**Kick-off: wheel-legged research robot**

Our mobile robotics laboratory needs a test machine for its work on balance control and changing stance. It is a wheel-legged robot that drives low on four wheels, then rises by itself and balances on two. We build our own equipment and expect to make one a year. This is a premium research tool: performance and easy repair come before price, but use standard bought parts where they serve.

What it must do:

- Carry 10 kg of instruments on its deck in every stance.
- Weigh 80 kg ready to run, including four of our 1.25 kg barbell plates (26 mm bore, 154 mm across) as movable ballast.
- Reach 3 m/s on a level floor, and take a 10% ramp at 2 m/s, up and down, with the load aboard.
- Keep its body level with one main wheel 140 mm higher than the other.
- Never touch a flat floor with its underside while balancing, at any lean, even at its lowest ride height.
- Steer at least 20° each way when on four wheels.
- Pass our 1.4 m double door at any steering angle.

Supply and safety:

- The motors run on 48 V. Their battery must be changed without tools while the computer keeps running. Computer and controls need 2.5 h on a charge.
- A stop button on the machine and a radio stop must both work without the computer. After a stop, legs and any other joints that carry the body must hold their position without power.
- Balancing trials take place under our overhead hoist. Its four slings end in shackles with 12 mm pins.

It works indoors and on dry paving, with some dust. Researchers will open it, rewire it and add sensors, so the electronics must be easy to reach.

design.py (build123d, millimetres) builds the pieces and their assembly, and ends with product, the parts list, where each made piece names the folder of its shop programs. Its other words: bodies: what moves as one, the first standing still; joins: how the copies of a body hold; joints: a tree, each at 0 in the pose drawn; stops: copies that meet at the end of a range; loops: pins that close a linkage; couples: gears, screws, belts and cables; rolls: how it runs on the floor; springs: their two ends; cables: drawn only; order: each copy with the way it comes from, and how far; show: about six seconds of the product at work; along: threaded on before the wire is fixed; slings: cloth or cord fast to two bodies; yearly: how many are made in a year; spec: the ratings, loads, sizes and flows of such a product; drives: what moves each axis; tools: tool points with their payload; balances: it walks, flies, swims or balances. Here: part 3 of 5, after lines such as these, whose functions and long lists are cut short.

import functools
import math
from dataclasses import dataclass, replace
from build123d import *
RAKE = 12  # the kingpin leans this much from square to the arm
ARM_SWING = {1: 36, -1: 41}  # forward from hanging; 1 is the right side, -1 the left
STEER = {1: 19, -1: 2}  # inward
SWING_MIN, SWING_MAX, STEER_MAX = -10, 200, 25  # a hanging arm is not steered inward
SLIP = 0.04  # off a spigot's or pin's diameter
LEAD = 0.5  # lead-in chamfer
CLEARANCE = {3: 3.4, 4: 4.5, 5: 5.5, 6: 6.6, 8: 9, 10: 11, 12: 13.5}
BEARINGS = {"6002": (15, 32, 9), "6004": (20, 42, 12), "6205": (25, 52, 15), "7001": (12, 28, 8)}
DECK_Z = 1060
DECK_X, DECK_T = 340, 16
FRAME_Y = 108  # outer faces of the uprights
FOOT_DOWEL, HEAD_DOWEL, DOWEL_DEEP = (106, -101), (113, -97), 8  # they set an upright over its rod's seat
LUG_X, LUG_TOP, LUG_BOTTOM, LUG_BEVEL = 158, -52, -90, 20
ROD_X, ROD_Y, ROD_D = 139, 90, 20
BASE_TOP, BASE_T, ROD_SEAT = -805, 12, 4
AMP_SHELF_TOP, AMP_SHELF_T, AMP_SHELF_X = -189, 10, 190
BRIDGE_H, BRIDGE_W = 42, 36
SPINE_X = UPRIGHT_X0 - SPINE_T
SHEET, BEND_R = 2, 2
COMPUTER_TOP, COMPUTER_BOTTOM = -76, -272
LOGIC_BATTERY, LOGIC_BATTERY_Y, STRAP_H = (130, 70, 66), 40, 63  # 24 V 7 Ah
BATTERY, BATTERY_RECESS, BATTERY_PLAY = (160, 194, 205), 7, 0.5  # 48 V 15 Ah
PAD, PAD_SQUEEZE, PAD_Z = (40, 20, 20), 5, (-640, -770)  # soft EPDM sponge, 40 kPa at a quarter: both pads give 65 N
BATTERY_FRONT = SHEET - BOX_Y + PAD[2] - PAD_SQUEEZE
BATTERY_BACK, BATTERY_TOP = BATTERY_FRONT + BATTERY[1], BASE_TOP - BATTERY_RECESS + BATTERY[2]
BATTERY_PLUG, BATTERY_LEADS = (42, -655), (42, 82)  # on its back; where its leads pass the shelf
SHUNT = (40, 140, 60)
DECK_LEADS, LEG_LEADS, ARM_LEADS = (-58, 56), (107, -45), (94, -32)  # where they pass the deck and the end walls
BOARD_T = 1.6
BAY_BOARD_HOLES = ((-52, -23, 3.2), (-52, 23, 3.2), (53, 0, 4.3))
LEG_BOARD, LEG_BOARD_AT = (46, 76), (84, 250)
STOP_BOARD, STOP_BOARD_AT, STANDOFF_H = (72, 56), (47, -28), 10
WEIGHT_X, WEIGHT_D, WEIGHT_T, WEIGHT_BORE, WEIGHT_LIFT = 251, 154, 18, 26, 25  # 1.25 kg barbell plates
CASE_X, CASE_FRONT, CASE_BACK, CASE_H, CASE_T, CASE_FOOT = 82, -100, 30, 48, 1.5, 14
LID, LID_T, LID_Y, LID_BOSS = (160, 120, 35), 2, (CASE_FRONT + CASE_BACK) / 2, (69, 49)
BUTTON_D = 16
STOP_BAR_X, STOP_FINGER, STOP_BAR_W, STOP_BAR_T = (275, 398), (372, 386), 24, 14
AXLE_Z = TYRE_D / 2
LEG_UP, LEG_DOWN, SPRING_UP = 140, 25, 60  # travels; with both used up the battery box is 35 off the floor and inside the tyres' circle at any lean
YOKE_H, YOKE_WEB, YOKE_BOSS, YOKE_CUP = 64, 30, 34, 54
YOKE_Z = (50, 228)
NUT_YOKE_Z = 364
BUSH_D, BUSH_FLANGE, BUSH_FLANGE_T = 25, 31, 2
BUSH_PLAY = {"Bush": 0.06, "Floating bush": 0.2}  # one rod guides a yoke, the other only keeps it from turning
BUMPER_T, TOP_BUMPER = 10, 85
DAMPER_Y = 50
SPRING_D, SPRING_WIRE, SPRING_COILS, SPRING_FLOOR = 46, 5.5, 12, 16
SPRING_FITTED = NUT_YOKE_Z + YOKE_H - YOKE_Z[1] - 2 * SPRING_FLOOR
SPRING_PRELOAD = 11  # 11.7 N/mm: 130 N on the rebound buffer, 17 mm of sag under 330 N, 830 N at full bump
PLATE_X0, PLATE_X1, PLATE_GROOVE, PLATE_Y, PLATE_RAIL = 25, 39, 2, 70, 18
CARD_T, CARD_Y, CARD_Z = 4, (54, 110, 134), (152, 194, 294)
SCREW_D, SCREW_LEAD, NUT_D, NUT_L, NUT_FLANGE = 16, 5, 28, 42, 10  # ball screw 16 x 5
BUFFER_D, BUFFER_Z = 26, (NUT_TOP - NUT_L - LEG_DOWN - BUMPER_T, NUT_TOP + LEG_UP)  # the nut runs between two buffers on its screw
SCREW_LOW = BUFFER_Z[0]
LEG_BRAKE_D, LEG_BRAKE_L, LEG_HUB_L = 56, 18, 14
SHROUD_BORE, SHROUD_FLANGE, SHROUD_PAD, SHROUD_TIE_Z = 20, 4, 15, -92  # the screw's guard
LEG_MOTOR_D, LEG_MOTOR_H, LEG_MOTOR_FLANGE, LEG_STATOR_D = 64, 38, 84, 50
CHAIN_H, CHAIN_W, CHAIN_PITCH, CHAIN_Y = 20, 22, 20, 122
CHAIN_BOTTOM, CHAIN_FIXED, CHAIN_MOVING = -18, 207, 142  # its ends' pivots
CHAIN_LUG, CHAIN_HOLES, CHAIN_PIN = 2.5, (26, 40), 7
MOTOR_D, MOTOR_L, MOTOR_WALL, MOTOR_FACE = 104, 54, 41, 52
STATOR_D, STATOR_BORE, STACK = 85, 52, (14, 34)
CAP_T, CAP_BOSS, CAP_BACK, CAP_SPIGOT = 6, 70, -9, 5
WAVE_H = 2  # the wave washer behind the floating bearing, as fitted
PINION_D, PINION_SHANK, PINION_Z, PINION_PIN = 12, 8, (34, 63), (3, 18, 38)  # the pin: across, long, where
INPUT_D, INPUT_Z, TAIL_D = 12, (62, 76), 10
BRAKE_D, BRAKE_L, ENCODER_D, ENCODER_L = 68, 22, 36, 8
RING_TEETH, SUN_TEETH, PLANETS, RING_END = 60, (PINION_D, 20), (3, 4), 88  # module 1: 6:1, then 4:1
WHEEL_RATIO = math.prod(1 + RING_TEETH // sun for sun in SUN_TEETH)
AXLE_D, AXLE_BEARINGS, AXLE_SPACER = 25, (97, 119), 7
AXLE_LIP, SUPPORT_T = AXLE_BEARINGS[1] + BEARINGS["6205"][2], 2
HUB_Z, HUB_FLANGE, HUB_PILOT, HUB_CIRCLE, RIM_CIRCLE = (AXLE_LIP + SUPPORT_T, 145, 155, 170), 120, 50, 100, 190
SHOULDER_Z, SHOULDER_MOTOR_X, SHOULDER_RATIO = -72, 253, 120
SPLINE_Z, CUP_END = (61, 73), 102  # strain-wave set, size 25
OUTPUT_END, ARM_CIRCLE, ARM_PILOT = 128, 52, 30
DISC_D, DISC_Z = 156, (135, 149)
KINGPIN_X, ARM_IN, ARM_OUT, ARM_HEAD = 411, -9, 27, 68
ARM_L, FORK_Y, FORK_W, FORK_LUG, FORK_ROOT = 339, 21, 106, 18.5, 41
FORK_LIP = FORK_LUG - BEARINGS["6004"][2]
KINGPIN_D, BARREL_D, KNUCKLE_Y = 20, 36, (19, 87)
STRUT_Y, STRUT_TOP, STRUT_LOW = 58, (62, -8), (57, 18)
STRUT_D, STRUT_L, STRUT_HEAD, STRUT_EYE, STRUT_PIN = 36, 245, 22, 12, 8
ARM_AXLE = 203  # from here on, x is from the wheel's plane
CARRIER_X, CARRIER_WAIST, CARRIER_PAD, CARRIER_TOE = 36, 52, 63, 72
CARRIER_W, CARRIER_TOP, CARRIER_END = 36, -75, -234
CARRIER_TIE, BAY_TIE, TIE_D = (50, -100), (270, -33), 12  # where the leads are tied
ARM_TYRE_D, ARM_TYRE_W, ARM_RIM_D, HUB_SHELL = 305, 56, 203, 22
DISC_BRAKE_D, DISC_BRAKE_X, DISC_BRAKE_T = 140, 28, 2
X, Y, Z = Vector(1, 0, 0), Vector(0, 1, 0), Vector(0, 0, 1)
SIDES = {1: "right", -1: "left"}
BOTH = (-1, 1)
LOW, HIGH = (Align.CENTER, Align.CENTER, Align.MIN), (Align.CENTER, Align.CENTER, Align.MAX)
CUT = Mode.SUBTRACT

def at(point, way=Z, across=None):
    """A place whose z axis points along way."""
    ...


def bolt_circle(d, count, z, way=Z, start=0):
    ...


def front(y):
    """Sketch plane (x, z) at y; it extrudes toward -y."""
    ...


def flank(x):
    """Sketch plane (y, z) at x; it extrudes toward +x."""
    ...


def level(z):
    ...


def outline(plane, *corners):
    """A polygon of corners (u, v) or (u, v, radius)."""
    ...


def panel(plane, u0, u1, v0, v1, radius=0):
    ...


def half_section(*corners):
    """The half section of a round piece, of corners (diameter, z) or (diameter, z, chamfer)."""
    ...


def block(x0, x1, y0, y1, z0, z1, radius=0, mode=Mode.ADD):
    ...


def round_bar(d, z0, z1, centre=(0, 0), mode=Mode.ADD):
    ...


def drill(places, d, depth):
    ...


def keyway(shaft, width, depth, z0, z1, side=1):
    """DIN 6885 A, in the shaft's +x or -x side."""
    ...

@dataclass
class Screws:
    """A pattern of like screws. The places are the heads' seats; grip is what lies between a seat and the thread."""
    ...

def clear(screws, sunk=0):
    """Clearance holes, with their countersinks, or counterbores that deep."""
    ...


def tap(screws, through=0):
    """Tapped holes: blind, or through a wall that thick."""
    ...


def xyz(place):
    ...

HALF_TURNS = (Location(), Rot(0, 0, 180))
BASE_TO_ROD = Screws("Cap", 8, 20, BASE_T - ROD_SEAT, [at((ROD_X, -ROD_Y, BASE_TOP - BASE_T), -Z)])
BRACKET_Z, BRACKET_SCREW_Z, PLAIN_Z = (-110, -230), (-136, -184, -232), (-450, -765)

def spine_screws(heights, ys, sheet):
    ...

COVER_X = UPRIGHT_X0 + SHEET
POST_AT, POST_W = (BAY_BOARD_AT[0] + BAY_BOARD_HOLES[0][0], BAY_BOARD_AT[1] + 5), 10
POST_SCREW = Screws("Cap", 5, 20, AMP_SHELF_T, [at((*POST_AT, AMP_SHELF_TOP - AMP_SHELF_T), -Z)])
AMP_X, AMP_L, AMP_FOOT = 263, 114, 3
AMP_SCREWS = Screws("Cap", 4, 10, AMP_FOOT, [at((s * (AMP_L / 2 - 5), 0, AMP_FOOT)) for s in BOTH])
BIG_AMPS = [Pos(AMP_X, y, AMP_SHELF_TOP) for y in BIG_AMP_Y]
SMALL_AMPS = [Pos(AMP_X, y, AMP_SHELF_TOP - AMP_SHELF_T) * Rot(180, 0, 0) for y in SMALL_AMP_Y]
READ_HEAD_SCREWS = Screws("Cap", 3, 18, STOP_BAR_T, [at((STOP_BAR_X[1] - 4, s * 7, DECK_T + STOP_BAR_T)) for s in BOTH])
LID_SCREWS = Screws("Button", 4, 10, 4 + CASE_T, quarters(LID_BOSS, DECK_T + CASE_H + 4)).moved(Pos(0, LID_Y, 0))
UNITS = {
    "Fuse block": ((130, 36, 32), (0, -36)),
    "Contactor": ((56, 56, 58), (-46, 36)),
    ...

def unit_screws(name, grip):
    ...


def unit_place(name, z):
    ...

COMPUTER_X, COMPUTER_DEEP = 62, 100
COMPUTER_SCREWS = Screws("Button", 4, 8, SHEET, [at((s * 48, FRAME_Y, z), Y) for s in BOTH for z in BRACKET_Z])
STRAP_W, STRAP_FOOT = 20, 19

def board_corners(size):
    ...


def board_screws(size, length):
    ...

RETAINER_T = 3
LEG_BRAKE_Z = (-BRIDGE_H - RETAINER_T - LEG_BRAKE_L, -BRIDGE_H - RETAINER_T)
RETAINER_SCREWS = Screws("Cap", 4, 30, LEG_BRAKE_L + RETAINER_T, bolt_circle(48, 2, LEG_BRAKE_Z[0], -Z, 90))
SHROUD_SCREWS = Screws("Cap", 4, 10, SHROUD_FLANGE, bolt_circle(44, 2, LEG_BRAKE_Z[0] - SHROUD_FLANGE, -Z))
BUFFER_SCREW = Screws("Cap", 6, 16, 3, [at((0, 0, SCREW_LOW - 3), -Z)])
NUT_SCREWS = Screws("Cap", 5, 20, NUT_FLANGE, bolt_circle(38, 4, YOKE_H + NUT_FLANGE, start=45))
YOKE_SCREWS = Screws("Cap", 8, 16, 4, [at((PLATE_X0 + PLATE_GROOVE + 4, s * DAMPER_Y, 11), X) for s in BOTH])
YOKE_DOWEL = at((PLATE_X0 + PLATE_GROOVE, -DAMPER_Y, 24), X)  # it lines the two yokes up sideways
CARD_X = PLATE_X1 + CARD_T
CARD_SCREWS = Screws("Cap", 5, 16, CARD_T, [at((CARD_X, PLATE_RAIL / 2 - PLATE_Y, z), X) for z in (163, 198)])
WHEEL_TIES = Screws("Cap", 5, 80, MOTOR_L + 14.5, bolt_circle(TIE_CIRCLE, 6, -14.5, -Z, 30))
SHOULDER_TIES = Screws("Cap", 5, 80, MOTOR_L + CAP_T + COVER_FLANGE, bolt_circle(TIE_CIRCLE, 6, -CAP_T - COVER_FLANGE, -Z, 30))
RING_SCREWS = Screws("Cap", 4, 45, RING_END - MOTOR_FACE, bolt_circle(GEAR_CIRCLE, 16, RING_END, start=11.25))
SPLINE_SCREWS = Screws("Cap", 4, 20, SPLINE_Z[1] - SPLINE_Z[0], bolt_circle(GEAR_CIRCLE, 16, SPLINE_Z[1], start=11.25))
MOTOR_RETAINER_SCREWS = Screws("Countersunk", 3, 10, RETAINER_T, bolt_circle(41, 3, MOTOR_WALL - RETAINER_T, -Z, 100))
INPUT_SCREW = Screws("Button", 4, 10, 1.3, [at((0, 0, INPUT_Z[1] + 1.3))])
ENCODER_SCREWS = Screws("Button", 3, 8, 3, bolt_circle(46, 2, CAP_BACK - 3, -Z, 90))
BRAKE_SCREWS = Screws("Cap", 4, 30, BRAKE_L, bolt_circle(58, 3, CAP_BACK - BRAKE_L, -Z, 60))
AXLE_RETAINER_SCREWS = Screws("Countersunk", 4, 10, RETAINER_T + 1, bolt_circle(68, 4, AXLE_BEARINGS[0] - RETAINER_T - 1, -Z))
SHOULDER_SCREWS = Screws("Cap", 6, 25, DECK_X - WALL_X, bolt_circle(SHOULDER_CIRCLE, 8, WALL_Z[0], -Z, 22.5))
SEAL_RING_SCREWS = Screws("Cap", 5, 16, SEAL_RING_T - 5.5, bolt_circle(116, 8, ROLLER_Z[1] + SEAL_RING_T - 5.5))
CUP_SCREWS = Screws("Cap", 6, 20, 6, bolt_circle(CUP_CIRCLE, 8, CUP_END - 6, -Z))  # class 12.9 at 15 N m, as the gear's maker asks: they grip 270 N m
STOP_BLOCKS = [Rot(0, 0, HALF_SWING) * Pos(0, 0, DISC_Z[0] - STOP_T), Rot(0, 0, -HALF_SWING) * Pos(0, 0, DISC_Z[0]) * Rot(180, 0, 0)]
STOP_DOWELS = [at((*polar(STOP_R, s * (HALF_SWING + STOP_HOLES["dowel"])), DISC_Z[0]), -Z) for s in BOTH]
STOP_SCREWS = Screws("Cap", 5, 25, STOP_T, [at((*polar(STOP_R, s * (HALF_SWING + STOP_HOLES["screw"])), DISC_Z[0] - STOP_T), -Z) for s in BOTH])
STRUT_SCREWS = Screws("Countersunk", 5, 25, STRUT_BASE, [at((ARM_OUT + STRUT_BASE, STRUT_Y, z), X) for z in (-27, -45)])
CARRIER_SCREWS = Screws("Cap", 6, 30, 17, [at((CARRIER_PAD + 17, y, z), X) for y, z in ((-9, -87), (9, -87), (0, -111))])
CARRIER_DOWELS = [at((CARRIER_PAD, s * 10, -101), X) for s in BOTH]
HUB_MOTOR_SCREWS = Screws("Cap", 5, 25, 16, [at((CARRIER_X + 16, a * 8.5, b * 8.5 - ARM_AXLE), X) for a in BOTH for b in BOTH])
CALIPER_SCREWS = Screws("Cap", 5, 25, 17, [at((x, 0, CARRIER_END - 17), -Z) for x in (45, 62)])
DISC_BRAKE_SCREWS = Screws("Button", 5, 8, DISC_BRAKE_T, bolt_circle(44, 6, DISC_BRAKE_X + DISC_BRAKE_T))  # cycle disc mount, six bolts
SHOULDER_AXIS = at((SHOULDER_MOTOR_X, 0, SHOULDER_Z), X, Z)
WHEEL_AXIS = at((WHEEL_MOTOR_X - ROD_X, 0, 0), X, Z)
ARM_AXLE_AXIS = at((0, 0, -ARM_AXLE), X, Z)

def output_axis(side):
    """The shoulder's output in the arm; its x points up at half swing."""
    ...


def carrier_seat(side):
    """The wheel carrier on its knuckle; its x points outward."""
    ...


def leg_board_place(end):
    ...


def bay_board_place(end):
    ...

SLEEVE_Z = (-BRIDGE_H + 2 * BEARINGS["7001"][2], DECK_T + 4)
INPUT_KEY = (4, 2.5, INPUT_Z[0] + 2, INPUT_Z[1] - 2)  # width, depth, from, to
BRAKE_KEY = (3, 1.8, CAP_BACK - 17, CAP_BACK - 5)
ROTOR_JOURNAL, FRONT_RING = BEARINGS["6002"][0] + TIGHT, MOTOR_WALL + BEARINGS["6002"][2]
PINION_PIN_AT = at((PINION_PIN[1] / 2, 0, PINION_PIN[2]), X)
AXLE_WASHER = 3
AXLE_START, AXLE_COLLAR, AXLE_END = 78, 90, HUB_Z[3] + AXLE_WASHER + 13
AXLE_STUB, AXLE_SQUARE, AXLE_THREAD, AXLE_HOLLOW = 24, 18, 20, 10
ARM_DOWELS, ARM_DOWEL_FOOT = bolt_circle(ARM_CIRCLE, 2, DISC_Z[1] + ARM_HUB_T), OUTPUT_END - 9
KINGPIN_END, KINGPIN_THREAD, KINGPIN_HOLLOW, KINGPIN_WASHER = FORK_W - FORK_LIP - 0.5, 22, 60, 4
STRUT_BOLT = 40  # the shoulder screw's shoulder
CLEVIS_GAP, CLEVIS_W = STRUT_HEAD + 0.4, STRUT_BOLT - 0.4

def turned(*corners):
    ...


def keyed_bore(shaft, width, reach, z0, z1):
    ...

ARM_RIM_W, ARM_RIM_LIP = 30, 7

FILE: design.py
def make_hub_motor_wheel():
    r, w, room = ARM_RIM_D / 2, ARM_RIM_W / 2, HUB_SHELL - 5
    with BuildPart() as wheel:
        revolve(outline(Plane.XZ, (r + ARM_RIM_LIP, w), (r, w), (r, -w), (r + ARM_RIM_LIP, -w), (r + ARM_RIM_LIP, -w - 2.5), (r - 3, -w - 2.5), (r - 11, -6), (r - 11, 6), (r - 3, w + 2.5), (r + ARM_RIM_LIP, w + 2.5)), Axis.Z)
        for k in range(5):
            with Locations(Rot(0, 0, 72 * k + 10) * Pos(71, 0, 0)):
                Box(48, 30, 11)
        with Locations(Rot(0, 0, 46) * at((r - 9, 0, 0), X)):  # the tube's valve
            Cylinder(4, 24, align=HIGH)
        revolve(half_section((0, -HUB_SHELL), (100, -HUB_SHELL, 6), (100, HUB_SHELL, 4), (56, HUB_SHELL), (56, DISC_BRAKE_X), (32.2, DISC_BRAKE_X), (32.2, room), (90, room), (90, -room), (0, -room)), Axis.Z)
        tap(DISC_BRAKE_SCREWS)
    return wheel.part


def make_hub_motor_axle():
    core = HUB_SHELL - 5.2
    with BuildPart() as axle:
        revolve(half_section((0, -core), (89, -core), (89, core), (32, core), (32, CARRIER_X), (12 - SLIP, CARRIER_X), (12 - SLIP, CARRIER_X + 5, LEAD), (0, CARRIER_X + 5)), Axis.Z)
        tap(HUB_MOTOR_SCREWS.moved(ARM_AXLE_AXIS.inverse()))
    return axle.part


def make_caliper():
    top, bottom, rim = CARRIER_END, CARRIER_END - 52, -ARM_AXLE - DISC_BRAKE_D / 2 - 2
    with BuildPart() as caliper:
        extrude(outline(front(22), (CARRIER_TOE, top, 3), (CARRIER_TOE, bottom, 5), (21, bottom, 3), (21, -ARM_AXLE - 55), (DISC_BRAKE_X - 0.3, -ARM_AXLE - 55), (DISC_BRAKE_X - 0.3, rim), (DISC_BRAKE_X + DISC_BRAKE_T + 0.3, rim), (DISC_BRAKE_X + DISC_BRAKE_T + 0.3, -ARM_AXLE - 52), (CARRIER_X - 2, -ARM_AXLE - 52), (CARRIER_X - 2, top)), 44)
        with Locations(at((CARRIER_TOE, 0, top - 12), X)):
            Cylinder(8, 10, align=LOW)
        clear(CALIPER_SCREWS, top - bottom - CALIPER_SCREWS.grip)
    return caliper.part


def strut_pin(steer):
    """The lower pin in the arm's x and z, steered inward by that angle."""
    return (Pos(0, 0, -ARM_L) * Rot(0, steer, 0) * Pos(STRUT_LOW[0], 0, STRUT_LOW[1])).position


def strut_length(steer):
    return (strut_pin(steer) - Vector(STRUT_TOP[0], 0, STRUT_TOP[1])).length


STRUT_ROD, STRUT_ROD_D, STRUT_NUT = 160, 14, 16
JUNCTION = (STRUT_D / 2 - 2, STRUT_D / 2 + 34, 14, -62, -20)


def make_actuator_case():
    chamber = (STRUT_ROD - strut_length(STEER_MAX) - STRUT_NUT, STRUT_ROD - strut_length(-STEER_MAX))
    with BuildPart() as case:
        revolve(half_section((0, -20), (STRUT_D, -20, 3), (STRUT_D, -STRUT_L, 2), (22, -STRUT_L), (22, -STRUT_L - 5), (STRUT_ROD_D + 0.1, -STRUT_L - 5), (STRUT_ROD_D + 0.1, chamber[0]), (24.2, chamber[0]), (24.2, chamber[1]), (0, chamber[1])), Axis.Z)
        with Locations(Rot(90, 0, 0)):
            Cylinder(STRUT_D / 2, STRUT_HEAD)
        block(-9, 9, -STRUT_HEAD / 2 + 1, STRUT_HEAD / 2 - 1, -24, -10)
        block(-STRUT_D, STRUT_D, -STRUT_D, STRUT_D, JUNCTION[3], JUNCTION[4], mode=CUT)
        block(-JUNCTION[0], JUNCTION[0], -JUNCTION[0], JUNCTION[0], JUNCTION[3], JUNCTION[4], 6)  # its square gear case
        drill([at((0, STRUT_HEAD, 0), Y)], STRUT_PIN + SLIP, 2 * STRUT_HEAD)
    return case.part


def make_actuator_rod():
    with BuildPart() as rod:
        revolve(half_section((0, 6), (10, 6), (10, 30), (STRUT_ROD_D, 30, 1), (STRUT_ROD_D, STRUT_ROD - STRUT_NUT), (24, STRUT_ROD - STRUT_NUT), (24, STRUT_ROD), (0, STRUT_ROD)), Axis.Z)
        with Locations(Rot(90, 0, 0)):
            Cylinder(10, STRUT_EYE)
        drill([at((0, STRUT_EYE, 0), Y)], STRUT_PIN + SLIP, 2 * STRUT_EYE)
    return rod.part


def make_junction_box():
    with BuildPart() as box:
        extrude(panel(front(JUNCTION[2]), JUNCTION[0], JUNCTION[1], JUNCTION[3], JUNCTION[4], 3), 2 * JUNCTION[2])
    return box.part


def make_shoulder_screw():
    with BuildPart() as screw:
        revolve(half_section((0, 5.5), (13, 5.5, LEAD), (13, 0), (STRUT_PIN - 0.02, 0), (STRUT_PIN - 0.02, -STRUT_BOLT), (6, -STRUT_BOLT), (6, -STRUT_BOLT - 11, 0.6), (0, -STRUT_BOLT - 11)), Axis.Z)
        with BuildSketch(level(5.5)):
            RegularPolygon(2, 6, major_radius=False)
        extrude(amount=-3, mode=CUT)
    return screw.part


def make_stator(outside, bore, z0, z1, winding):
    return turned((bore + 3, z0 - winding, 1), (outside - 6, z0 - winding, 1), (outside - 6, z0), (outside, z0), (outside, z1), (outside - 6, z1), (outside - 6, z1 + winding, 1), (bore + 3, z1 + winding, 1), (bore + 3, z1), (bore, z1), (bore, z0), (bore + 3, z0))


def make_encoder_case():
    with BuildPart() as case:
        round_bar(ENCODER_D, CAP_BACK - ENCODER_L, CAP_BACK)
        block(-5, 5, -27, 27, CAP_BACK - ENCODER_SCREWS.grip, CAP_BACK, 4)
        round_bar(26, CAP_BACK - ENCODER_L + 0.8, CAP_BACK, mode=CUT)
        clear(ENCODER_SCREWS)
    return case.part


def make_encoder_disc():
    z = CAP_BACK - ENCODER_L + 1
    return turned((TAIL_D, z), (25, z), (25, z + 1), (15, z + 1), (15, z + 6), (TAIL_D, z + 6))


def make_brake_body():
    with BuildPart() as brake:
        round_bar(BRAKE_D, CAP_BACK - BRAKE_L, CAP_BACK)
        round_bar(20.4, CAP_BACK - 18, CAP_BACK, mode=CUT)
        round_bar(12, CAP_BACK - BRAKE_L, CAP_BACK, mode=CUT)
        clear(BRAKE_SCREWS)
        tap(ENCODER_SCREWS.moved(Pos(0, 0, -BRAKE_L)))
    return brake.part


def make_brake_hub():
    with BuildPart() as hub:
        round_bar(20, CAP_BACK - 17.5, CAP_BACK - 4.5)
        keyed_bore(TAIL_D, BRAKE_KEY[0], 6.4, CAP_BACK - 18, CAP_BACK)
    return hub.part


def make_leg_brake():
    bottom, top = LEG_BRAKE_Z
    with BuildPart() as brake:
        round_bar(LEG_BRAKE_D, bottom, top)
        round_bar(20.4, -BRIDGE_H - LEG_HUB_L - 1, top, mode=CUT)
        round_bar(SCREW_D + 1, bottom, top, mode=CUT)
        clear(RETAINER_SCREWS)
        tap(SHROUD_SCREWS)
    return brake.part


def make_leg_brake_hub():
    with BuildPart() as hub:
        round_bar(20, -BRIDGE_H - LEG_HUB_L, -BRIDGE_H)
        keyed_bore(INPUT_D + 0.02, INPUT_KEY[0], 7.8, -BRIDGE_H - LEG_HUB_L, -BRIDGE_H)
    return hub.part


def make_wave_generator():
    with BuildPart() as generator:
        round_bar(59.6, INPUT_Z[0], INPUT_Z[0] + 10)
        round_bar(21, FRONT_RING, INPUT_Z[1] + 0.3)
        keyed_bore(INPUT_D, INPUT_KEY[0], 7.8, FRONT_RING, INPUT_Z[1] + 1)
    return generator.part


def make_sun_pinion():
    with BuildPart() as pinion:
        revolve(half_section((0, PINION_Z[0]), (PINION_SHANK, PINION_Z[0], LEAD), (PINION_SHANK, MOTOR_FACE), (PINION_D, MOTOR_FACE), (PINION_D, PINION_Z[1], LEAD), (0, PINION_Z[1])), Axis.Z)
        drill([PINION_PIN_AT], PINION_PIN[0], PINION_PIN[1])
    return pinion.part


def make_gear_ring(bore, screws):
    top = screws.places[0].position.Z
    with BuildPart() as ring:
        revolve(half_section((bore, top - screws.grip), (STATOR_D - 0.02, top - screws.grip, 0.3), (STATOR_D - 0.02, top, 0.3), (bore, top)), Axis.Z)
        clear(screws)
    return ring.part


def make_planet_carrier():
    """Both stages' planets and the second sun, at their pitch circles."""
    stages, end = ((MOTOR_FACE + 0.5, PINION_Z[1] + 0.5), (67, AXLE_START - 0.5)), AXLE_COLLAR - 0.5
    with BuildPart() as carrier:
        round_bar(RING_TEETH - 4, stages[0][1], stages[1][0])
        round_bar(RING_TEETH - 4, stages[1][1], end)
        round_bar(SUN_TEETH[1], *stages[1])
        for sun, count, (z0, z1) in zip(SUN_TEETH, PLANETS, stages):
            with Locations(*bolt_circle((RING_TEETH + sun) / 2, count, z0)):
                Cylinder((RING_TEETH - sun) / 4 - 0.1, z1 - z0, align=LOW)
        block(-AXLE_SQUARE / 2, AXLE_SQUARE / 2, -AXLE_SQUARE / 2, AXLE_SQUARE / 2, stages[1][1] + 0.2, end, 1, CUT)
    return carrier.part

def make_flexspline():
    with BuildPart() as cup:
        revolve(half_section((60, INPUT_Z[0]), (62.6, INPUT_Z[0]), (62.6, SPLINE_Z[1]), (61.4, SPLINE_Z[1]), (61.4, CUP_END - 1.5), (40, CUP_END - 1.5), (40, CUP_END), (20, CUP_END), (20, CUP_END - 6), (40, CUP_END - 6), (40, CUP_END - 2.5), (60, CUP_END - 2.5)), Axis.Z)
        clear(CUP_SCREWS)
    return cup.part


def make_shaft_seal(shaft, bore, wide, z1):
    z0, outside, lip = z1 - wide, bore + 0.3, shaft - 0.8  # as it is before it is pressed in
    return turned((outside, z0, LEAD), (outside, z1), (shaft + 3, z1), (lip, z0 + 3), (lip, z0 + 2), (shaft + 3, z0 + 2), (shaft + 5, z1 - 2), (bore - 4, z1 - 2), (bore - 4, z0))


def make_read_head():
    with BuildPart() as head:
        block(STOP_FINGER[1] + 3, STOP_BAR_X[1] + 2, -12, 12, SHOULDER_Z + DISC_D / 2 + 2.5, DECK_T)
        tap(READ_HEAD_SCREWS)
    return head.part


def make_guide_rod():
    length = LUG_TOP - 14 - BASE_TOP + ROD_SEAT
    return turned((8, 0), (ROD_D - 0.01, 0, 1), (ROD_D - 0.01, length, 1), (15, length), (15, 20), (0, 20), (0, BASE_TO_ROD.depth), (8, BASE_TO_ROD.depth))


def make_bush(name):
    bore, outside = ROD_D + BUSH_PLAY[name], BUSH_D + 0.04
    return turned((bore, 4), (outside, 4, LEAD), (outside, YOKE_H), (BUSH_FLANGE, YOKE_H), (BUSH_FLANGE, YOKE_H + BUSH_FLANGE_T), (bore, YOKE_H + BUSH_FLANGE_T))


def make_top_bumper():
    return turned((ROD_D + 1, 0), (YOKE_BOSS, 0, 2), (YOKE_BOSS, TOP_BUMPER, 3), (ROD_D + 1, TOP_BUMPER))


ROTOR_END = DECK_T + 22
SCREW_END = ROTOR_END + 6
LEG_KEY_SHIFT = -BRIDGE_H - (LEG_HUB_L + sum(INPUT_Z)) / 2  # the brake's key is the wave generator's


def make_ball_screw():
    shoulder = -BRIDGE_H - LEG_HUB_L
    with BuildPart() as screw:
        revolve(half_section((0, SCREW_LOW), (SCREW_D, SCREW_LOW, 1), (SCREW_D, shoulder), (12, shoulder), (12, ROTOR_END - 1), (10, ROTOR_END - 1), (10, SCREW_END, 0.6), (0, SCREW_END)), Axis.Z)
        block(5.2, 7, -6, 6, SLEEVE_Z[1] - 1, ROTOR_END, mode=CUT)
        keyway(12, *INPUT_KEY[:2], *(z + LEG_KEY_SHIFT for z in INPUT_KEY[2:]))
        tap(BUFFER_SCREW)
    return screw.part


def make_leg_rotor():
    with BuildPart() as rotor:
        round_bar(29.4, SLEEVE_Z[1], ROTOR_END)
        round_bar(12.02, SLEEVE_Z[1], ROTOR_END, mode=CUT)
        block(5.22, 7, -4, 4, SLEEVE_Z[1], ROTOR_END)
    return rotor.part


def make_ball_nut():
    with BuildPart() as nut:
        round_bar(48, YOKE_H, YOKE_H + NUT_FLANGE)
        block(-20, 20, -24, 24, YOKE_H, YOKE_H + NUT_FLANGE, mode=Mode.INTERSECT)
        round_bar(NUT_D - 0.02, YOKE_H + NUT_FLANGE - NUT_L, YOKE_H)
        round_bar(SCREW_D + 0.05, 0, 2 * YOKE_H, mode=CUT)
        clear(NUT_SCREWS)
    return nut.part


def make_leg_encoder():
    top = LEG_MOTOR_H
    return turned((0, top - 5.5), (36, top - 5.5), (36, top - 2.5), (11.9, top - 2.5), (11.9, top + 1), (0, top + 1))


PISTON_Z, PISTON_H = YOKE_H + SPRING_PRELOAD + 7, 8
PLUNGER_FOOT, PLUNGER_TOP = YOKE_Z[1] + YOKE_WEB - NUT_YOKE_Z, PISTON_Z + PISTON_H + SPRING_UP + 8
REBOUND_D, REBOUND_H, REBOUND_WASHER = 18, 10, 1.6
REBOUND_NUT = PLUNGER_TOP + REBOUND_H + REBOUND_WASHER
DAMPER_END = REBOUND_NUT + SPRING_PRELOAD + 8


def spanner_flats(across, z0, z1):
    for s in BOTH:
        block(s * (across / 2 + 2) - 2, s * (across / 2 + 2) + 2, -across, across, z0, z1, mode=CUT)


def make_plunger_body(d, through=False):
    """A damper's or linear potentiometer's tube, on the nut yoke. It has stroke to spare, so that it goes in while the spring is free."""
    floor, roof, bore = PISTON_Z - SPRING_PRELOAD - 1, PLUNGER_TOP - 4, 6.1 * through
    with BuildPart() as tube:
        revolve(half_section((6.1, YOKE_H - 15), (10, YOKE_H - 15, 0.6), (10, YOKE_H), (d, YOKE_H, LEAD), (d, PLUNGER_TOP, LEAD), (bore, PLUNGER_TOP), (bore, roof), (12.1, roof), (12.1, floor), (6.1, floor)), Axis.Z)
        spanner_flats(d - 2, YOKE_H + 2, YOKE_H + 10)
    return tube.part


def make_plunger_rod(through=False):
    """The damper's rod runs right through: the nut on its top draws the spring to its preload, on the rebound buffer."""
    top = PISTON_Z + PISTON_H
    end = [(6, top), (6, DAMPER_END, 0.6), (0, DAMPER_END)] if through else [(0, top)]
    with BuildPart() as rod:
        revolve(half_section((0, PLUNGER_FOOT - 11), (6, PLUNGER_FOOT - 11, 0.6), (6, PISTON_Z), (12, PISTON_Z), (12, top), *end), Axis.Z)
        spanner_flats(5, PLUNGER_FOOT + 4, PLUNGER_FOOT + 12)
    return rod.part


CHAIN_X = (COVER_X + CHAIN_LUG - ROD_X + CHAIN_H / 2, CARD_X + CHAIN_LUG + CHAIN_H / 2)
CHAIN_R = (CHAIN_X[1] - CHAIN_X[0]) / 2
CHAIN_TURN = (sum(CHAIN_X) / 2, CHAIN_BOTTOM + CHAIN_H / 2 + CHAIN_R)


def make_cable_carrier():
    """A plastic energy chain; y is across its links."""
    (inner, outer), (cx, cz), h = CHAIN_X, CHAIN_TURN, CHAIN_H / 2
    ends = ((inner, CHAIN_FIXED), (outer, CHAIN_MOVING))

    def run(y, half, past):
        return outline(front(y), (inner - half, CHAIN_FIXED + past), (inner - half, cz - CHAIN_R - half, CHAIN_R + half - 0.1), (outer + half, cz - CHAIN_R - half, CHAIN_R + half - 0.1), (outer + half, CHAIN_MOVING + past), (outer - half, CHAIN_MOVING + past), (outer - half, cz - CHAIN_R + half, CHAIN_R - half - 0.1), (inner + half, cz - CHAIN_R + half, CHAIN_R - half - 0.1), (inner + half, CHAIN_FIXED + past))

    links = [Pos(x, 0, z) for x, top in ends for z in range(round(cz), top - 12, CHAIN_PITCH)]
    links += [Pos(cx, 0, cz) * Rot(0, 180 * k / 7, 0) * Pos(CHAIN_R, 0, 0) for k in range(1, 7)]
    with BuildPart() as chain:
        extrude(run(CHAIN_W / 2, h, 8), CHAIN_W)
        extrude(run(CHAIN_W / 2 - 2, h - 1.5, 9), CHAIN_W - 4, mode=CUT)
        with Locations(*links):
            Box(CHAIN_H + 4, CHAIN_W - 8, 8, mode=CUT)
            with Locations((0, CHAIN_W / 2, 0), (0, -CHAIN_W / 2, 0)):
                Box(CHAIN_H + 4, 2.4, 2, mode=CUT)
        drill([at((x, CHAIN_W / 2, z), Y) for x, z in ends], CHAIN_PIN + 0.2, CHAIN_W)
    return chain.part


def make_carrier_end():
    """The end link snaps onto the pins inside its cheeks."""
    h, w = CHAIN_H / 2, CHAIN_W / 2
    with BuildPart() as end:
        block(-h - CHAIN_LUG, -h, -w - 2, w + 2, 9, CHAIN_HOLES[1] + 7)
        for s in BOTH:
            block(-h - CHAIN_LUG, h, s * (w + 1.05) - 0.95, s * (w + 1.05) + 0.95, -7, 19)
            with Locations(at((0, s * w, 0), Y)):
                Cylinder(CHAIN_PIN / 2, 1.2)
        drill([at((-h, 0, z), X) for z in CHAIN_HOLES], CLEARANCE[4], CHAIN_LUG)
    return end.part


def make_amplifier(wide, high):
    with BuildPart() as amplifier:
        block(-AMP_L / 2, AMP_L / 2, -wide / 2, wide / 2, 0, AMP_FOOT, 2)
        block(-AMP_L / 2 + 22, AMP_L / 2 - 11, -wide / 2, wide / 2, AMP_FOOT, high, 2)
        block(-AMP_L / 2 + 11, -AMP_L / 2 + 22, -wide / 2 + 2, wide / 2 - 2, 9, high - 3)  # plugs
        clear(AMP_SCREWS)
    return amplifier.part


def make_unit(name):
    (long, wide, high), _ = UNITS[name]
    with BuildPart() as unit:
        block(-long / 2, long / 2, -wide / 2, wide / 2, 0, high, 3)
        tap(unit_screws(name, 0))
    return unit.part


def make_shunt_regulator():
    """A finned case with its fan, on a foot that the spine's screws hold."""
    (deep, long, high), z, foot = SHUNT, PLAIN_Z[0], SPINE_X - SHEET
    with BuildPart() as unit:
        extrude(panel(flank(foot), -ROD_Y - 10, ROD_Y + 10, z - high / 2, z + high / 2, 3), SHEET)
        block(foot - deep, foot, -long / 2, long / 2, z - high / 2, z + high / 2)
        with Locations(*((foot - deep, -20, z + 8 * k) for k in range(-3, 4))):
            Box(deep, long, 5, mode=CUT)
        clear(spine_screws([z], (-ROD_Y, ROD_Y), SHEET))
    return unit.part


def make_computer():
    with BuildPart() as computer:
        block(-COMPUTER_X, COMPUTER_X, FRAME_Y - SHEET - COMPUTER_DEEP, FRAME_Y - SHEET, COMPUTER_BOTTOM, COMPUTER_TOP, 4)
        tap(COMPUTER_SCREWS)
    return computer.part


def make_motor_battery():
    (wide, _, high), (plug_x, plug_z), middle = BATTERY, BATTERY_PLUG, sum(PAD_Z) / 2
    with BuildPart() as battery:
        block(-wide / 2, wide / 2, BATTERY_FRONT, BATTERY_BACK, BATTERY_TOP - high, BATTERY_TOP, 8)
        block(-56, 56, BATTERY_BACK - 8, BATTERY_BACK + 30, middle - 8, middle + 8, 7)  # its handle
        block(-48, 48, BATTERY_BACK, BATTERY_BACK + 24, middle - 8, middle + 8, 3, CUT)
        block(plug_x - 16, plug_x + 16, BATTERY_BACK - 2, BATTERY_BACK + 20, plug_z - 20, plug_z, 2)  # its plug
    return battery.part


def make_computer_battery():
    wide, long, high = LOGIC_BATTERY
    with BuildPart() as battery:
        block(-wide / 2, wide / 2, -long / 2, long / 2, 0, high, 8)
        extrude(outline(flank(-STRAP_W / 2 - 0.2), (-long, high), (-long, 0), (-long / 2, 0), (-long / 2, STRAP_H, 3), (long / 2, STRAP_H, 3), (long / 2, 0), (long, 0), (long, high)), STRAP_W + 0.4, mode=CUT)  # the strap's groove
    return battery.part


def make_charging_socket():
    return turned((0, -16), (BUTTON_D, -16), (BUTTON_D, 0), (19, 0), (19, 6, LEAD), (12.5, 6), (12.5, 1), (0, 1))


def make_enclosure_lid():
    (wide, long, high), floor = LID, DECK_T + CASE_H
    with BuildPart() as lid:
        block(-wide / 2, wide / 2, LID_Y - long / 2, LID_Y + long / 2, floor, floor + high, 8)
        fillet(lid.edges().group_by(Axis.Z)[-1], 5)
        offset(amount=-LID_T, openings=lid.faces().sort_by(Axis.Z)[0])
        with Locations(*(Pos(p.position.X, p.position.Y, floor) for p in LID_SCREWS.places)):
            Cylinder(6, high - 1, align=LOW)
        clear(LID_SCREWS, high)
    return lid.part


def make_weight_plate():
    hub, rim, web = 50, WEIGHT_D - 26, 6
    return turned((WEIGHT_BORE, 0), (hub, 0), (hub + 6, web), (rim - 6, web), (rim, 0), (WEIGHT_D, 0, 3), (WEIGHT_D, WEIGHT_T, 3), (rim, WEIGHT_T), (rim - 6, WEIGHT_T - web), (hub + 6, WEIGHT_T - web), (hub, WEIGHT_T), (WEIGHT_BORE, WEIGHT_T))


def make_button(d, high, neck=0):
    cap = [(22, 0), (22, 3), (BUTTON_D, 3), (BUTTON_D, neck), (d, neck)] if neck else [(d + 3, 0), (d + 3, 5, 1), (d, 5)]
    return turned((0, -36), (14, -36), (14, -14), (BUTTON_D, -14), (BUTTON_D, 0), *cap, (d, high, 3), (0, high))


def make_isolator():
    with BuildPart() as switch:
        add(make_button(18, 14))
        extrude(panel(front(4), -10, 10, 12, 58, 3), 8)
    return switch.part


def make_aerial(*points):
    """A whip on a right-angle bulkhead plug; the points are (x, y, z) from the plug."""
    with BuildPart() as aerial:
        with BuildLine() as whip:
            Spline((0, -12, 0), *points, tangents=(Z, Vector(points[-1]) - Vector(points[-2])))
        with BuildSketch(Plane(origin=(0, -12, 0), z_dir=Z)):
            Circle(2.5)
        sweep(path=whip.line)
        with Locations(at((0, 0, 0), -Y)):
            Cylinder(5, 17, align=LOW)
            Cylinder(3, 8, align=HIGH)
    return aerial.part


def make_tether_socket():
    return turned((0, -12), (12, -12), (12, 0), (17, 0), (17, 4), (14, 4), (14, 20, 1), (0, 20))


# ================================================================ places, in the order of assembly
PLACES, BODIES, JOINS, GROUPS, FASTENERS = {}, {"frame": []}, [], [], {}
FRAME = Pos(0, 0, DECK_Z)


def toward(frame, way):
    return xyz((frame * Pos(Vector(way))).position - frame.position)


class Bench:
    """Steps of assembly, given in one frame. With a name it is a group that is built aside."""

    def __init__(self, name, frame, body="frame"):
        self.name, self.frame, self.body, self.steps = name, frame, body, []

    def moved(self, frame, body=None):
        view = Bench(self.name, frame, body or self.body)
        view.steps = self.steps
        return view

    def copy(self, piece, place=Location(), body=None):
        PLACES.setdefault(piece, []).append(self.frame * place)
        name = f"{piece}-{len(PLACES[piece])}"
        BODIES.setdefault(body or self.body, []).append(name)
        return name

    def step(self, copies, way=None, travel=0):
        self.steps.append({"put": copies} | ({"from": toward(self.frame, way), "travel": travel} if way and self.steps else {}))

    def put(self, piece, way=None, travel=0, place=Location(), body=None, join=None):
        name = self.copy(piece, place, body)
        self.step([name], way, travel)
        if join:
            JOINS.append([name, *join])
        return name

    def several(self, piece, places, way, travel, body=None, join=None):
        names = [self.copy(piece, place, body) for place in places]
        self.step(names, way, travel)
        JOINS.extend([name, *join] for name in names if join)
        return names

    def screw(self, screws, body=None):
        FASTENERS[screws.name] = screws
        ways = {}
        for place in screws.places:
            ways.setdefault(tuple(xyz(Plane(place).z_dir)), []).append(place)
        return [name for way, places in ways.items() for name in self.several(screws.name, places, way, screws.length + 2, body)]

    def bearing(self, size, z, way, travel, inner_body, place=None, housing=None, shaft=None):
        place = place or Pos(0, 0, z)
        outer, inner = self.copy(f"Outer ring {size}", place), self.copy(f"Inner ring {size}", place, inner_body)
        self.step([outer, inner], way, travel)
        JOINS.extend([ring, mate, "press"] for ring, mate in ((outer, housing), (inner, shaft)) if mate)
        return outer, inner

    def fit(self, group, way=None, travel=0):
        GROUPS.append({"group": group.name, "steps": group.steps})
        self.step(["@" + group.name], way, travel)


JOINTS, DRIVES, COUPLES, STOPS, LOOPS, SPRINGS, SLINGS, WHEELS = [], [], [], [], [], [], [], []


def joint(name, kind, on, moves, frame, axis, span=None, **more):
    JOINTS.append({"name": name, "type": kind, "on": on, "moves": moves, "at": xyz(frame), "axis": toward(frame, axis)} | ({"range": [round(v, 2) for v in span]} if span else {}) | more)


def build_motor(name, frame, body, shaft_piece, pinion=False):
    """A frameless motor in its housing: its front bearing is clamped, its rear one floats."""
    rotor_body = f"{name} rotor"
    rotor = Bench(rotor_body, frame, rotor_body)
    shaft = rotor.put(shaft_piece)
    if pinion:
        rotor.put("Sun pinion", Z, 20, join=(shaft, "press"))
        rotor.put("Dowel 3x18", X, 20, PINION_PIN_AT * Rot(180, 0, 0), join=(shaft, "press"))
    magnets = rotor.put("Rotor", Z, 70, join=(shaft, "glue"))
    motor = Bench(f"{name} motor", frame, body)
    housing = motor.put("Motor housing")
    motor.bearing("6002", MOTOR_WALL, -Z, 55, rotor_body, shaft=shaft)
    motor.put("Motor retainer", -Z, 45)
    motor.screw(MOTOR_RETAINER_SCREWS)
    stator = motor.put("Stator", -Z, 45, join=(housing, "glue"))
    motor.fit(rotor, -Z, 80)
    tail = CAP_SPIGOT - BEARINGS["6002"][2]
    motor.bearing("6002", tail, -Z, 50, rotor_body, shaft=shaft)
    motor.put("Wave washer", -Z, 40, Pos(0, 0, tail - WAVE_H))
    motor.put("Motor cap", -Z, 50)
    return motor, motor.moved(frame, rotor_body), shaft, [stator, magnets]


def fit_encoder(motor, spinning, shaft, shift):
    place = Pos(0, 0, shift)
    disc, case = spinning.copy("Encoder disc", place), motor.copy("Encoder case", place)
    motor.step([disc, case], -Z, 12)
    JOINS.append([disc, shaft, "glue"])
    motor.screw(ENCODER_SCREWS.moved(place))


def build_wheel_drive(side, leg):
    name, axis = f"{SIDES[side]} wheel", leg * WHEEL_AXIS
    carriage = f"{SIDES[side]} carriage"
    motor, spinning, shaft, drive = build_motor(name, axis, carriage, "Wheel rotor shaft", pinion=True)
    fit_encoder(motor, spinning, shaft, 0)
    sun = f"Sun pinion-{len(PLACES['Sun pinion'])}"
    ring, planets = motor.copy("Ring gear"), motor.copy("Planet carrier", body=name)
    motor.step([ring, planets], Z, 40)
    motor.screw(RING_SCREWS)
    gear = Bench(f"{name} axle", axis, carriage)
    housing = gear.put("Gear housing")
    axle = f"Axle-{len(PLACES.get('Axle', [])) + 1}"
    gear.bearing("6205", AXLE_BEARINGS[1], -Z, 85, name, shaft=axle)
    between = Pos(0, 0, AXLE_BEARINGS[1] - AXLE_SPACER)
    gear.put("Outer spacer", -Z, 70, between)
    gear.put("Inner spacer", -Z, 70, between, name)
    gear.bearing("6205", AXLE_BEARINGS[0], -Z, 62, name, shaft=axle)
    gear.put("Axle retainer", -Z, 46)
    gear.screw(AXLE_RETAINER_SCREWS)
    turning = gear.moved(axis, name)
    turning.put("Axle", -Z, 140)
    turning.put("Support ring", Z, 55, Pos(0, 0, AXLE_LIP))
    for turn in HALF_TURNS:
        turning.put("Key 8x7", place=turn, join=(axle, "press"))
        turning.steps[-1]["path"] = [toward(axis * turn, X * 5), toward(axis, Z * 50)]  # along the axle, then into its keyway
    gear.put("Wheel seal", Z, 52, join=(housing, "press"))
    turning.put("Wheel hub", Z, 52)
    turning.put("Washer M20", Z, 18, Pos(0, 0, HUB_Z[3]))
    turning.put("Axle nut", Z, 15, Pos(0, 0, HUB_Z[3] + AXLE_WASHER), join=(axle, "glue"))  # thread locker
    motor.fit(gear, Z, 42)
    joint(name, "hinge", carriage, name, axis, Z * side)
    joint(f"{name} rotor", "hinge", carriage, f"{name} rotor", axis, Z * side)
    COUPLES.append({"follows": f"{name} rotor", "drive": name, "ratio": WHEEL_RATIO, "between": [sun, planets], "unit": True})
    DRIVES.append({"joint": name, "by": drive, "rated": 36, "peak": 100, "speed": 870, "brake": False})
    return motor


def facing(side, screws):
    """A pattern of the right leg, as it lies at the front of either leg."""
    return screws if side > 0 else screws.mirrored(Plane.XZ)


def build_leg(side, turn):
    name = SIDES[side]
    leg, carriage, nut_body = turn * Pos(ROD_X, 0, AXLE_Z), f"{name} carriage", f"{name} nut"
    rods = [Pos(0, s * ROD_Y, 0) for s in BOTH]

    def yoke(label, piece, z, body):
        group = Bench(f"{name} {label} yoke", leg * Pos(0, 0, z), body)
        casting = group.put(piece)
        return group, casting, [group.put(bush, Z, YOKE_H, rod, join=(casting, "press")) for bush, rod in zip(BUSH_PLAY, rods)]

    slide = Bench(carriage, leg, carriage)
    slide.put("Leg plate")
    yokes = [yoke(label, "Carriage yoke", z, carriage) for label, z in zip(("lower", "upper"), YOKE_Z)]
    for (group, casting, _), z in zip(yokes, YOKE_Z):
        group.put("Dowel 4x12", X, 8, YOKE_DOWEL * Pos(0, 0, -6), join=(casting, "press"))
        slide.fit(group, -X, 10)
        slide.screw(YOKE_SCREWS.moved(Pos(0, 0, z)))
    slide.fit(build_wheel_drive(side, leg), X, 16)
    slide.screw(WHEEL_TIES.moved(WHEEL_AXIS))
    card, board = Bench(f"{name} board plate", leg, carriage), leg_board_place(-side)
    sheet = card.put("Board plate", place=at((PLATE_X1 + CARD_T * (side > 0), 0, 0), -X * side, -Y * side))
    card.several("Standoff M3", [board * Pos(u, v, -STANDOFF_H) for u, v in board_corners(LEG_BOARD)], -X, 12, join=(sheet, "press"))
    card.put("Leg board", X, 10, board)
    card.screw(board_screws(LEG_BOARD, 8).moved(board))
    slide.fit(card, X, 10)
    slide.screw(facing(side, CARD_SCREWS))
    spring = slide.put("Spring", Z, 20, Pos(0, 0, YOKE_Z[1] + SPRING_FLOOR))
    top, nut_yoke, _ = yoke("nut", "Nut yoke", NUT_YOKE_Z, nut_body)
    rings = top.several("Bumper ring", [p * Pos(0, 0, -BUMPER_T) for p in rods], -Z, 12, join=(nut_yoke, "glue"))
    slide.fit(top, Z, 60)
    plungers = []
    for piece, y in (("Damper", side * DAMPER_Y), ("Sensor", -side * DAMPER_Y)):
        place = Pos(0, y, NUT_YOKE_Z)
        plungers.append([slide.copy(f"{piece} tube", place, nut_body), slide.copy(f"{piece} rod", place)])
        slide.step(plungers[-1], Z, 190)
        JOINS.extend([part, holder, "glue"] for part, holder in zip(plungers[-1], (nut_yoke, yokes[1][1])))  # thread locker
    damper = Pos(0, side * DAMPER_Y, NUT_YOKE_Z)
    rebound = slide.put("Rebound buffer", Z, 35, damper * Pos(0, 0, PLUNGER_TOP), join=(plungers[0][1], "press"))
    slide.put("Wide washer M6", Z, 25, damper * Pos(0, 0, PLUNGER_TOP + REBOUND_H))
    slide.put("Lock nut M6", Z, 22, damper * Pos(0, 0, REBOUND_NUT))
    SPRINGS.append({"copy": spring, "from": [carriage, xyz(leg * Pos(0, 0, YOKE_Z[1] + SPRING_FLOOR))], "to": [nut_body, xyz(leg * Pos(0, 0, YOKE_Z[1] + SPRING_FLOOR + SPRING_FITTED))]})
    joint(f"{name} leg", "slide", "frame", nut_body, leg * Pos(0, ROD_Y, NUT_YOKE_Z), Z, (-LEG_DOWN, LEG_UP))
    joint(f"{name} suspension", "slide", nut_body, carriage, leg * Pos(0, ROD_Y, YOKE_Z[1]), Z, (0, SPRING_UP))
    STOPS.append({"joint": f"{name} suspension", "at": SPRING_UP, "between": [yokes[1][2][0], rings[0]]})
    STOPS.append({"joint": f"{name} suspension", "at": 0, "between": [plungers[0][0], rebound]})
    return slide


def build_screw_drive(side, turn):
    name, leg, axis = f"{SIDES[side]} screw", f"{SIDES[side]} leg", FRAME * turn * Pos(ROD_X, 0, 0)
    spindle = Bench(f"{name} spindle", axis, name)
    screw, nut = spindle.copy("Ball screw"), spindle.copy("Ball nut", Pos(0, 0, AXLE_Z + NUT_YOKE_Z - DECK_Z), f"{SIDES[side]} nut")
    spindle.step([screw, nut])
    spindle.put("Key 4x4", X, 6, Pos(0, 0, LEG_KEY_SHIFT), join=(screw, "press"))
    lower = spindle.put("Screw buffer", -Z, 12, Pos(0, 0, BUFFER_Z[0]))
    JOINS.append([lower, spindle.put("Buffer washer", -Z, 5, Pos(0, 0, SCREW_LOW - BUFFER_SCREW.grip)), "glue"])
    JOINS.append([*spindle.screw(BUFFER_SCREW), screw, "glue"])  # thread locker
    drive = Bench(name, axis)
    drive.put("Screw bridge")
    for k in (1, 0):
        drive.bearing("7001", -BRIDGE_H + k * BEARINGS["7001"][2], -Z, 20, name)  # back to back, clamped by the retainer and the rotor's nut
    drive.put("Screw retainer", -Z, 5, Pos(0, 0, -BRIDGE_H - RETAINER_T))
    drive.step([drive.copy("Leg brake"), drive.copy("Leg brake hub", body=name)], -Z, 6)
    drive.screw(RETAINER_SCREWS)
    guard = drive.put("Screw guard", -Z, 6)
    drive.screw(SHROUD_SCREWS)
    upper = drive.put("Screw buffer", -Z, 5, Pos(0, 0, BUFFER_Z[1]), join=(guard, "glue"))
    for piece, end in (("Bundle tie", -side), ("Tie base", side)):
        drive.put(piece, Y * end, 5, at((0, end * SHROUD_PAD, SHROUD_TIE_Z), Y * end, X), join=(guard, "glue"))
    drive.fit(spindle, -Z, SCREW_END - BUFFER_Z[1] + 5)
    drive.put("Rotor sleeve", Z, 75, Pos(0, 0, SLEEVE_Z[0]), name)
    joint(name, "hinge", "frame", name, axis, Z)
    COUPLES.append({"follows": name, "drive": leg, "ratio": -360 / SCREW_LEAD, "between": [screw, nut], "unit": True})
    STOPS.extend({"joint": leg, "at": end, "between": [nut, buffer]} for end, buffer in ((-LEG_DOWN, lower), (LEG_UP, upper)))
    return drive, screw


def arm_frame(side):
    return Pos(side * KINGPIN_X, 0, DECK_Z + SHOULDER_Z) * Rot(-ARM_SWING[side] - RAKE, 0, 0)


def knuckle_frame(side):
    return arm_frame(side) * Pos(0, FORK_Y, -ARM_L) * Rot(0, side * STEER[side], 0)


def handed(side, screws):
    return screws if side > 0 else screws.mirrored(Plane.YZ)


def build_shoulder(side, turn):
    name, arm = f"{SIDES[side]} shoulder", f"{SIDES[side]} arm"
    axis, output = FRAME * turn * SHOULDER_AXIS, arm_frame(side) * output_axis(side)
    wall = Bench(name, FRAME * turn)
    end = wall.put("End wall")
    wall.several("Grommet 16", [at((DECK_X, s * ARM_LEADS[0], ARM_LEADS[1]), X) for s in BOTH], X, 6, join=(end, "snap"))
    wall = wall.moved(axis)
    wall.put("Shoulder housing", Z, 38)
    wall.screw(SHOULDER_SCREWS)
    wall.put("Circular spline", Z, 64)
    wall.screw(SPLINE_SCREWS)
    hub = Bench(f"{name} hub", output, arm)
    core = hub.put("Output hub")
    cup = hub.put("Flexspline", -Z, 8)
    hub.screw(CUP_SCREWS)
    rings = [hub.copy("Crossed roller inner ring"), hub.copy("Crossed roller outer ring", body="frame")]
    hub.step(rings, Z, 22)
    hub.several("Dowel 6x40", bolt_circle(ARM_CIRCLE, 2, ARM_DOWEL_FOOT), Z, 14, join=(core, "press"))
    wall.fit(hub, Z, 64)  # the cup is meshed while it is still round
    ring = wall.put("Seal ring", Z, 42)
    wall.put("Shaft seal", Z, 38, join=(ring, "press"))
    wall.screw(SEAL_RING_SCREWS)
    motor, spinning, shaft, drive = build_motor(name, axis, "frame", "Shoulder rotor shaft")
    spinning.put("Key 4x4", X, 6, join=(shaft, "press"))
    generator = spinning.put("Wave generator", Z, 30)
    spinning.put("End washer", Z, 4, Pos(0, 0, INPUT_Z[1] + 0.3))
    JOINS.append([*spinning.screw(INPUT_SCREW), shaft, "glue"])  # thread locker
    wall.fit(motor, -Z, 32)  # the generator goes in last, turned by the shaft's free tail
    tail = wall.moved(axis, spinning.body)
    tail.put("Key 3x3", X, 4, join=(shaft, "press"))
    tail.put("Brake hub", -Z, 30, join=(shaft, "glue"))
    wall.put("Brake", -Z, 34)
    wall.screw(BRAKE_SCREWS)
    fit_encoder(wall, tail, shaft, -BRAKE_L)
    wall.put("Brake cover", -Z, 45)
    wall.screw(SHOULDER_TIES)
    disc = Bench(f"{name} disc", output, arm)
    plate = disc.put("Output disc")
    disc.put("Encoder ring", Z, 14, join=(plate, "glue"))
    disc.several("Dowel 6x16", [p * Pos(0, 0, -DOWEL_DEEP) for p in STOP_DOWELS], -Z, 10, join=(plate, "press"))
    disc.several("Stop block", STOP_BLOCKS, -Z, 16)
    disc.screw(STOP_SCREWS)
    wall.fit(disc, Z, 40)
    swing = ARM_SWING[side]
    joint(name, "hinge", "frame", arm, Pos(side * KINGPIN_X, 0, DECK_Z + SHOULDER_Z), -X, (SWING_MIN - swing, SWING_MAX - swing))
    joint(f"{name} rotor", "hinge", "frame", f"{name} rotor", Pos(side * SHOULDER_MOTOR_X, 0, DECK_Z + SHOULDER_Z), -X)
    COUPLES.append({"follows": f"{name} rotor", "drive": name, "ratio": -SHOULDER_RATIO, "between": [generator, cup], "unit": True})
    DRIVES.append({"joint": name, "by": drive, "rated": 87, "peak": 217, "speed": 90, "brake": True})  # the gear's ratings; laden, the low pose takes 95, and is held on the brakes
    return wall


def strut_frame(side):
    """The actuator's case, at its upper pin; its z points away from the rod and its x outward."""
    pin, top = strut_pin(STEER[side]), Vector(STRUT_TOP[0], 0, STRUT_TOP[1])
    up = (top - pin).normalized()
    return arm_frame(side) * at((side * top.X, STRUT_Y, top.Z), (side * up.X, 0, up.Z), (side * up.Z, 0, -up.X))


def junction_frame(side):
    return strut_frame(side) * Rot(0, 0, 0 if side > 0 else -90)  # the right box sits outboard of its actuator; the left one behind


def steering_stroke(side, steer):
    return round(strut_length(steer) - strut_length(STEER[side]), 2)


def carrier_frame(side):
    return knuckle_frame(side) * carrier_seat(side)

def build_arm(side):
    name = SIDES[side]
    arm, knuckle, wheel_body, out = f"{name} arm", f"{name} knuckle", f"{name} arm wheel", X * side
    case_body, rod_body = f"{name} actuator", f"{name} actuator rod"
    pivot, carrier, axle = knuckle_frame(side), carrier_frame(side), carrier_frame(side) * ARM_AXLE_AXIS
    wheel = Bench(wheel_body, axle, wheel_body)
    motor = [wheel.copy("Hub motor axle", body=knuckle), wheel.copy("Hub motor wheel")]
    wheel.step(motor)
    wheel.put("Arm tyre", -Z, 60)
    wheel.put("Brake disc", Z, 18)
    wheel.screw(DISC_BRAKE_SCREWS)
    lower = Bench(f"{name} carrier", carrier, knuckle)
    link = lower.put("Wheel carrier")
    lower.several("Dowel 6x30", [p * Pos(0, 0, -16) for p in CARRIER_DOWELS], X, 18, join=(link, "press"))
    lower.fit(wheel, -X, 10)
    lower.screw(HUB_MOTOR_SCREWS)
    lower.put("Caliper", -Z, 18)
    lower.screw(CALIPER_SCREWS)
    lower.put("Tie base", Y * side, 5, at((CARRIER_TIE[0], side * CARRIER_W / 2, CARRIER_TIE[1]), Y * side, Z), join=(link, "glue"))
    bench = Bench(arm, arm_frame(side), arm)
    upper = bench.put(f"Upper arm {name}")
    bench.put(f"Strut bracket {name}", out, 10)
    bench.screw(handed(side, STRUT_SCREWS))
    strut = bench.moved(strut_frame(side), case_body)
    length = strut_length(STEER[side])
    pair = [strut.copy("Actuator case"), strut.copy("Actuator rod", Pos(0, 0, -length), rod_body)]
    bench.step(pair, out, 40)
    strut.moved(junction_frame(side)).put("Junction box", X, 6, join=(pair[0], "glue"))
    bolt = at((side * STRUT_TOP[0], STRUT_Y - CLEVIS_W / 2, STRUT_TOP[1]), -Y)
    bench.put("Shoulder screw", -Y, 55, bolt)
    bench.put("Washer M6", Y, 12, bolt * Pos(0, 0, -STRUT_BOLT - 1.6))
    bench.put("Lock nut M6", Y, 12, bolt * Pos(0, 0, -STRUT_BOLT - 1.6) * Rot(180, 0, 0))
    lugs = [at((0, FORK_Y + y, -ARM_L), Y) for y in (FORK_LIP, FORK_W - FORK_LUG)]
    steered = bench.moved(pivot, knuckle)
    bench.bearing("6004", 0, None, 0, knuckle, lugs[1], upper)
    bench.steps[-1]["path"] = [toward(bench.frame, -Y * 20), toward(bench.frame, -Z * 60)]  # into the fork, then into its seat
    steered.put("Shim", -Z, 45, at((0, KNUCKLE_Y[1], 0), Y))
    fork = steered.put(f"Knuckle {name}", -Z, 60)
    steered.put("Shim", -Y, 18, at((0, KNUCKLE_Y[0], 0), -Y))
    bench.bearing("6004", 0, -Y, 18, knuckle, lugs[0], upper)
    bench.put("Circlip", -Y, 6, at(lugs[0].position, -Y, X))
    steered.put("Kingpin", -Y, FORK_W + 2, at((0, 0, 0), Y))
    steered.put("Thick washer M12", Y, 8, at((0, FORK_W - FORK_LIP, 0), Y))
    steered.screw(Screws("Cap", 12, 20, KINGPIN_WASHER + 0.5, [at((0, FORK_W - FORK_LIP + KINGPIN_WASHER, 0), Y)]))
    low = at((side * STRUT_LOW[0], KNUCKLE_Y[0] + 6, STRUT_LOW[1]), Y)
    steered.put("Dowel 8x30", -Y, 40, low, join=(fork, "press"))
    bench.moved(carrier).fit(lower, -X, 18)
    bench.moved(carrier, knuckle).screw(CARRIER_SCREWS)
    joint(f"{name} steering", "hinge", arm, knuckle, pivot, Y * side, (-STEER_MAX - STEER[side], STEER_MAX - STEER[side]))
    joint(f"{name} actuator pivot", "hinge", arm, case_body, strut.frame, Y, (-8, 8))
    joint(f"{name} actuator", "slide", case_body, rod_body, strut.frame * Pos(0, 0, -STRUT_L), -Z, [steering_stroke(side, s * STEER_MAX) for s in BOTH])
    joint(wheel_body, "hinge", knuckle, wheel_body, axle, Z * side)
    LOOPS.append({"between": [rod_body, knuckle], "at": xyz(strut.frame * Pos(0, 0, -length)), "axis": toward(pivot, Y)})
    DRIVES.append({"joint": f"{name} actuator", "by": pair, "rated": 1000, "peak": 1600, "speed": 30, "brake": True})
    DRIVES.append({"joint": wheel_body, "by": motor, "rated": 8, "peak": 15, "speed": 1080, "brake": True})
    return bench


def build_shelf(name, piece, z, units):
    shelf = Bench(name, FRAME * Pos(0, 0, z))
    sheet = shelf.put(piece)
    for unit in units:
        shelf.put(unit, Z, 10, unit_place(unit, 0))
        shelf.screw(unit_screws(unit, SHEET).moved(unit_place(unit, 0)))
    return shelf, sheet


def build_bay(side, turn):
    shelf = Bench(f"{SIDES[side]} amplifier shelf", FRAME * turn)
    shelf.put("Amplifier shelf")
    shelf.several("Amplifier 20 A", BIG_AMPS, Z, 10)
    shelf.several("Amplifier 6 A", SMALL_AMPS, -Z, 10)
    shelf.screw(AMP_SCREWS.moved(*BIG_AMPS, *SMALL_AMPS))
    for end in BOTH:
        place = bay_board_place(end)
        shelf.put("Board post", Z, 10, Pos(POST_AT[0], -end * POST_AT[1], AMP_SHELF_TOP))
        shelf.screw(POST_SCREW if end < 0 else POST_SCREW.mirrored(Plane.XZ))
        shelf.put("Interface board", Y * end, 10, place)
        shelf.screw(Screws("Button", 3, 8, BOARD_T, [place * Pos(u, v, BOARD_T) for u, v, _ in BAY_BOARD_HOLES[:2]]))
        spot = place * Pos(*BAY_BOARD_HOLES[2][:2], 0)
        shelf.put("Board spacer", Y * end, 10, spot * Pos(0, 0, BOARD_T))
        shelf.screw(Screws("Button", 4, 8, BOARD_T, [spot * Rot(180, 0, 0)]))
    return shelf
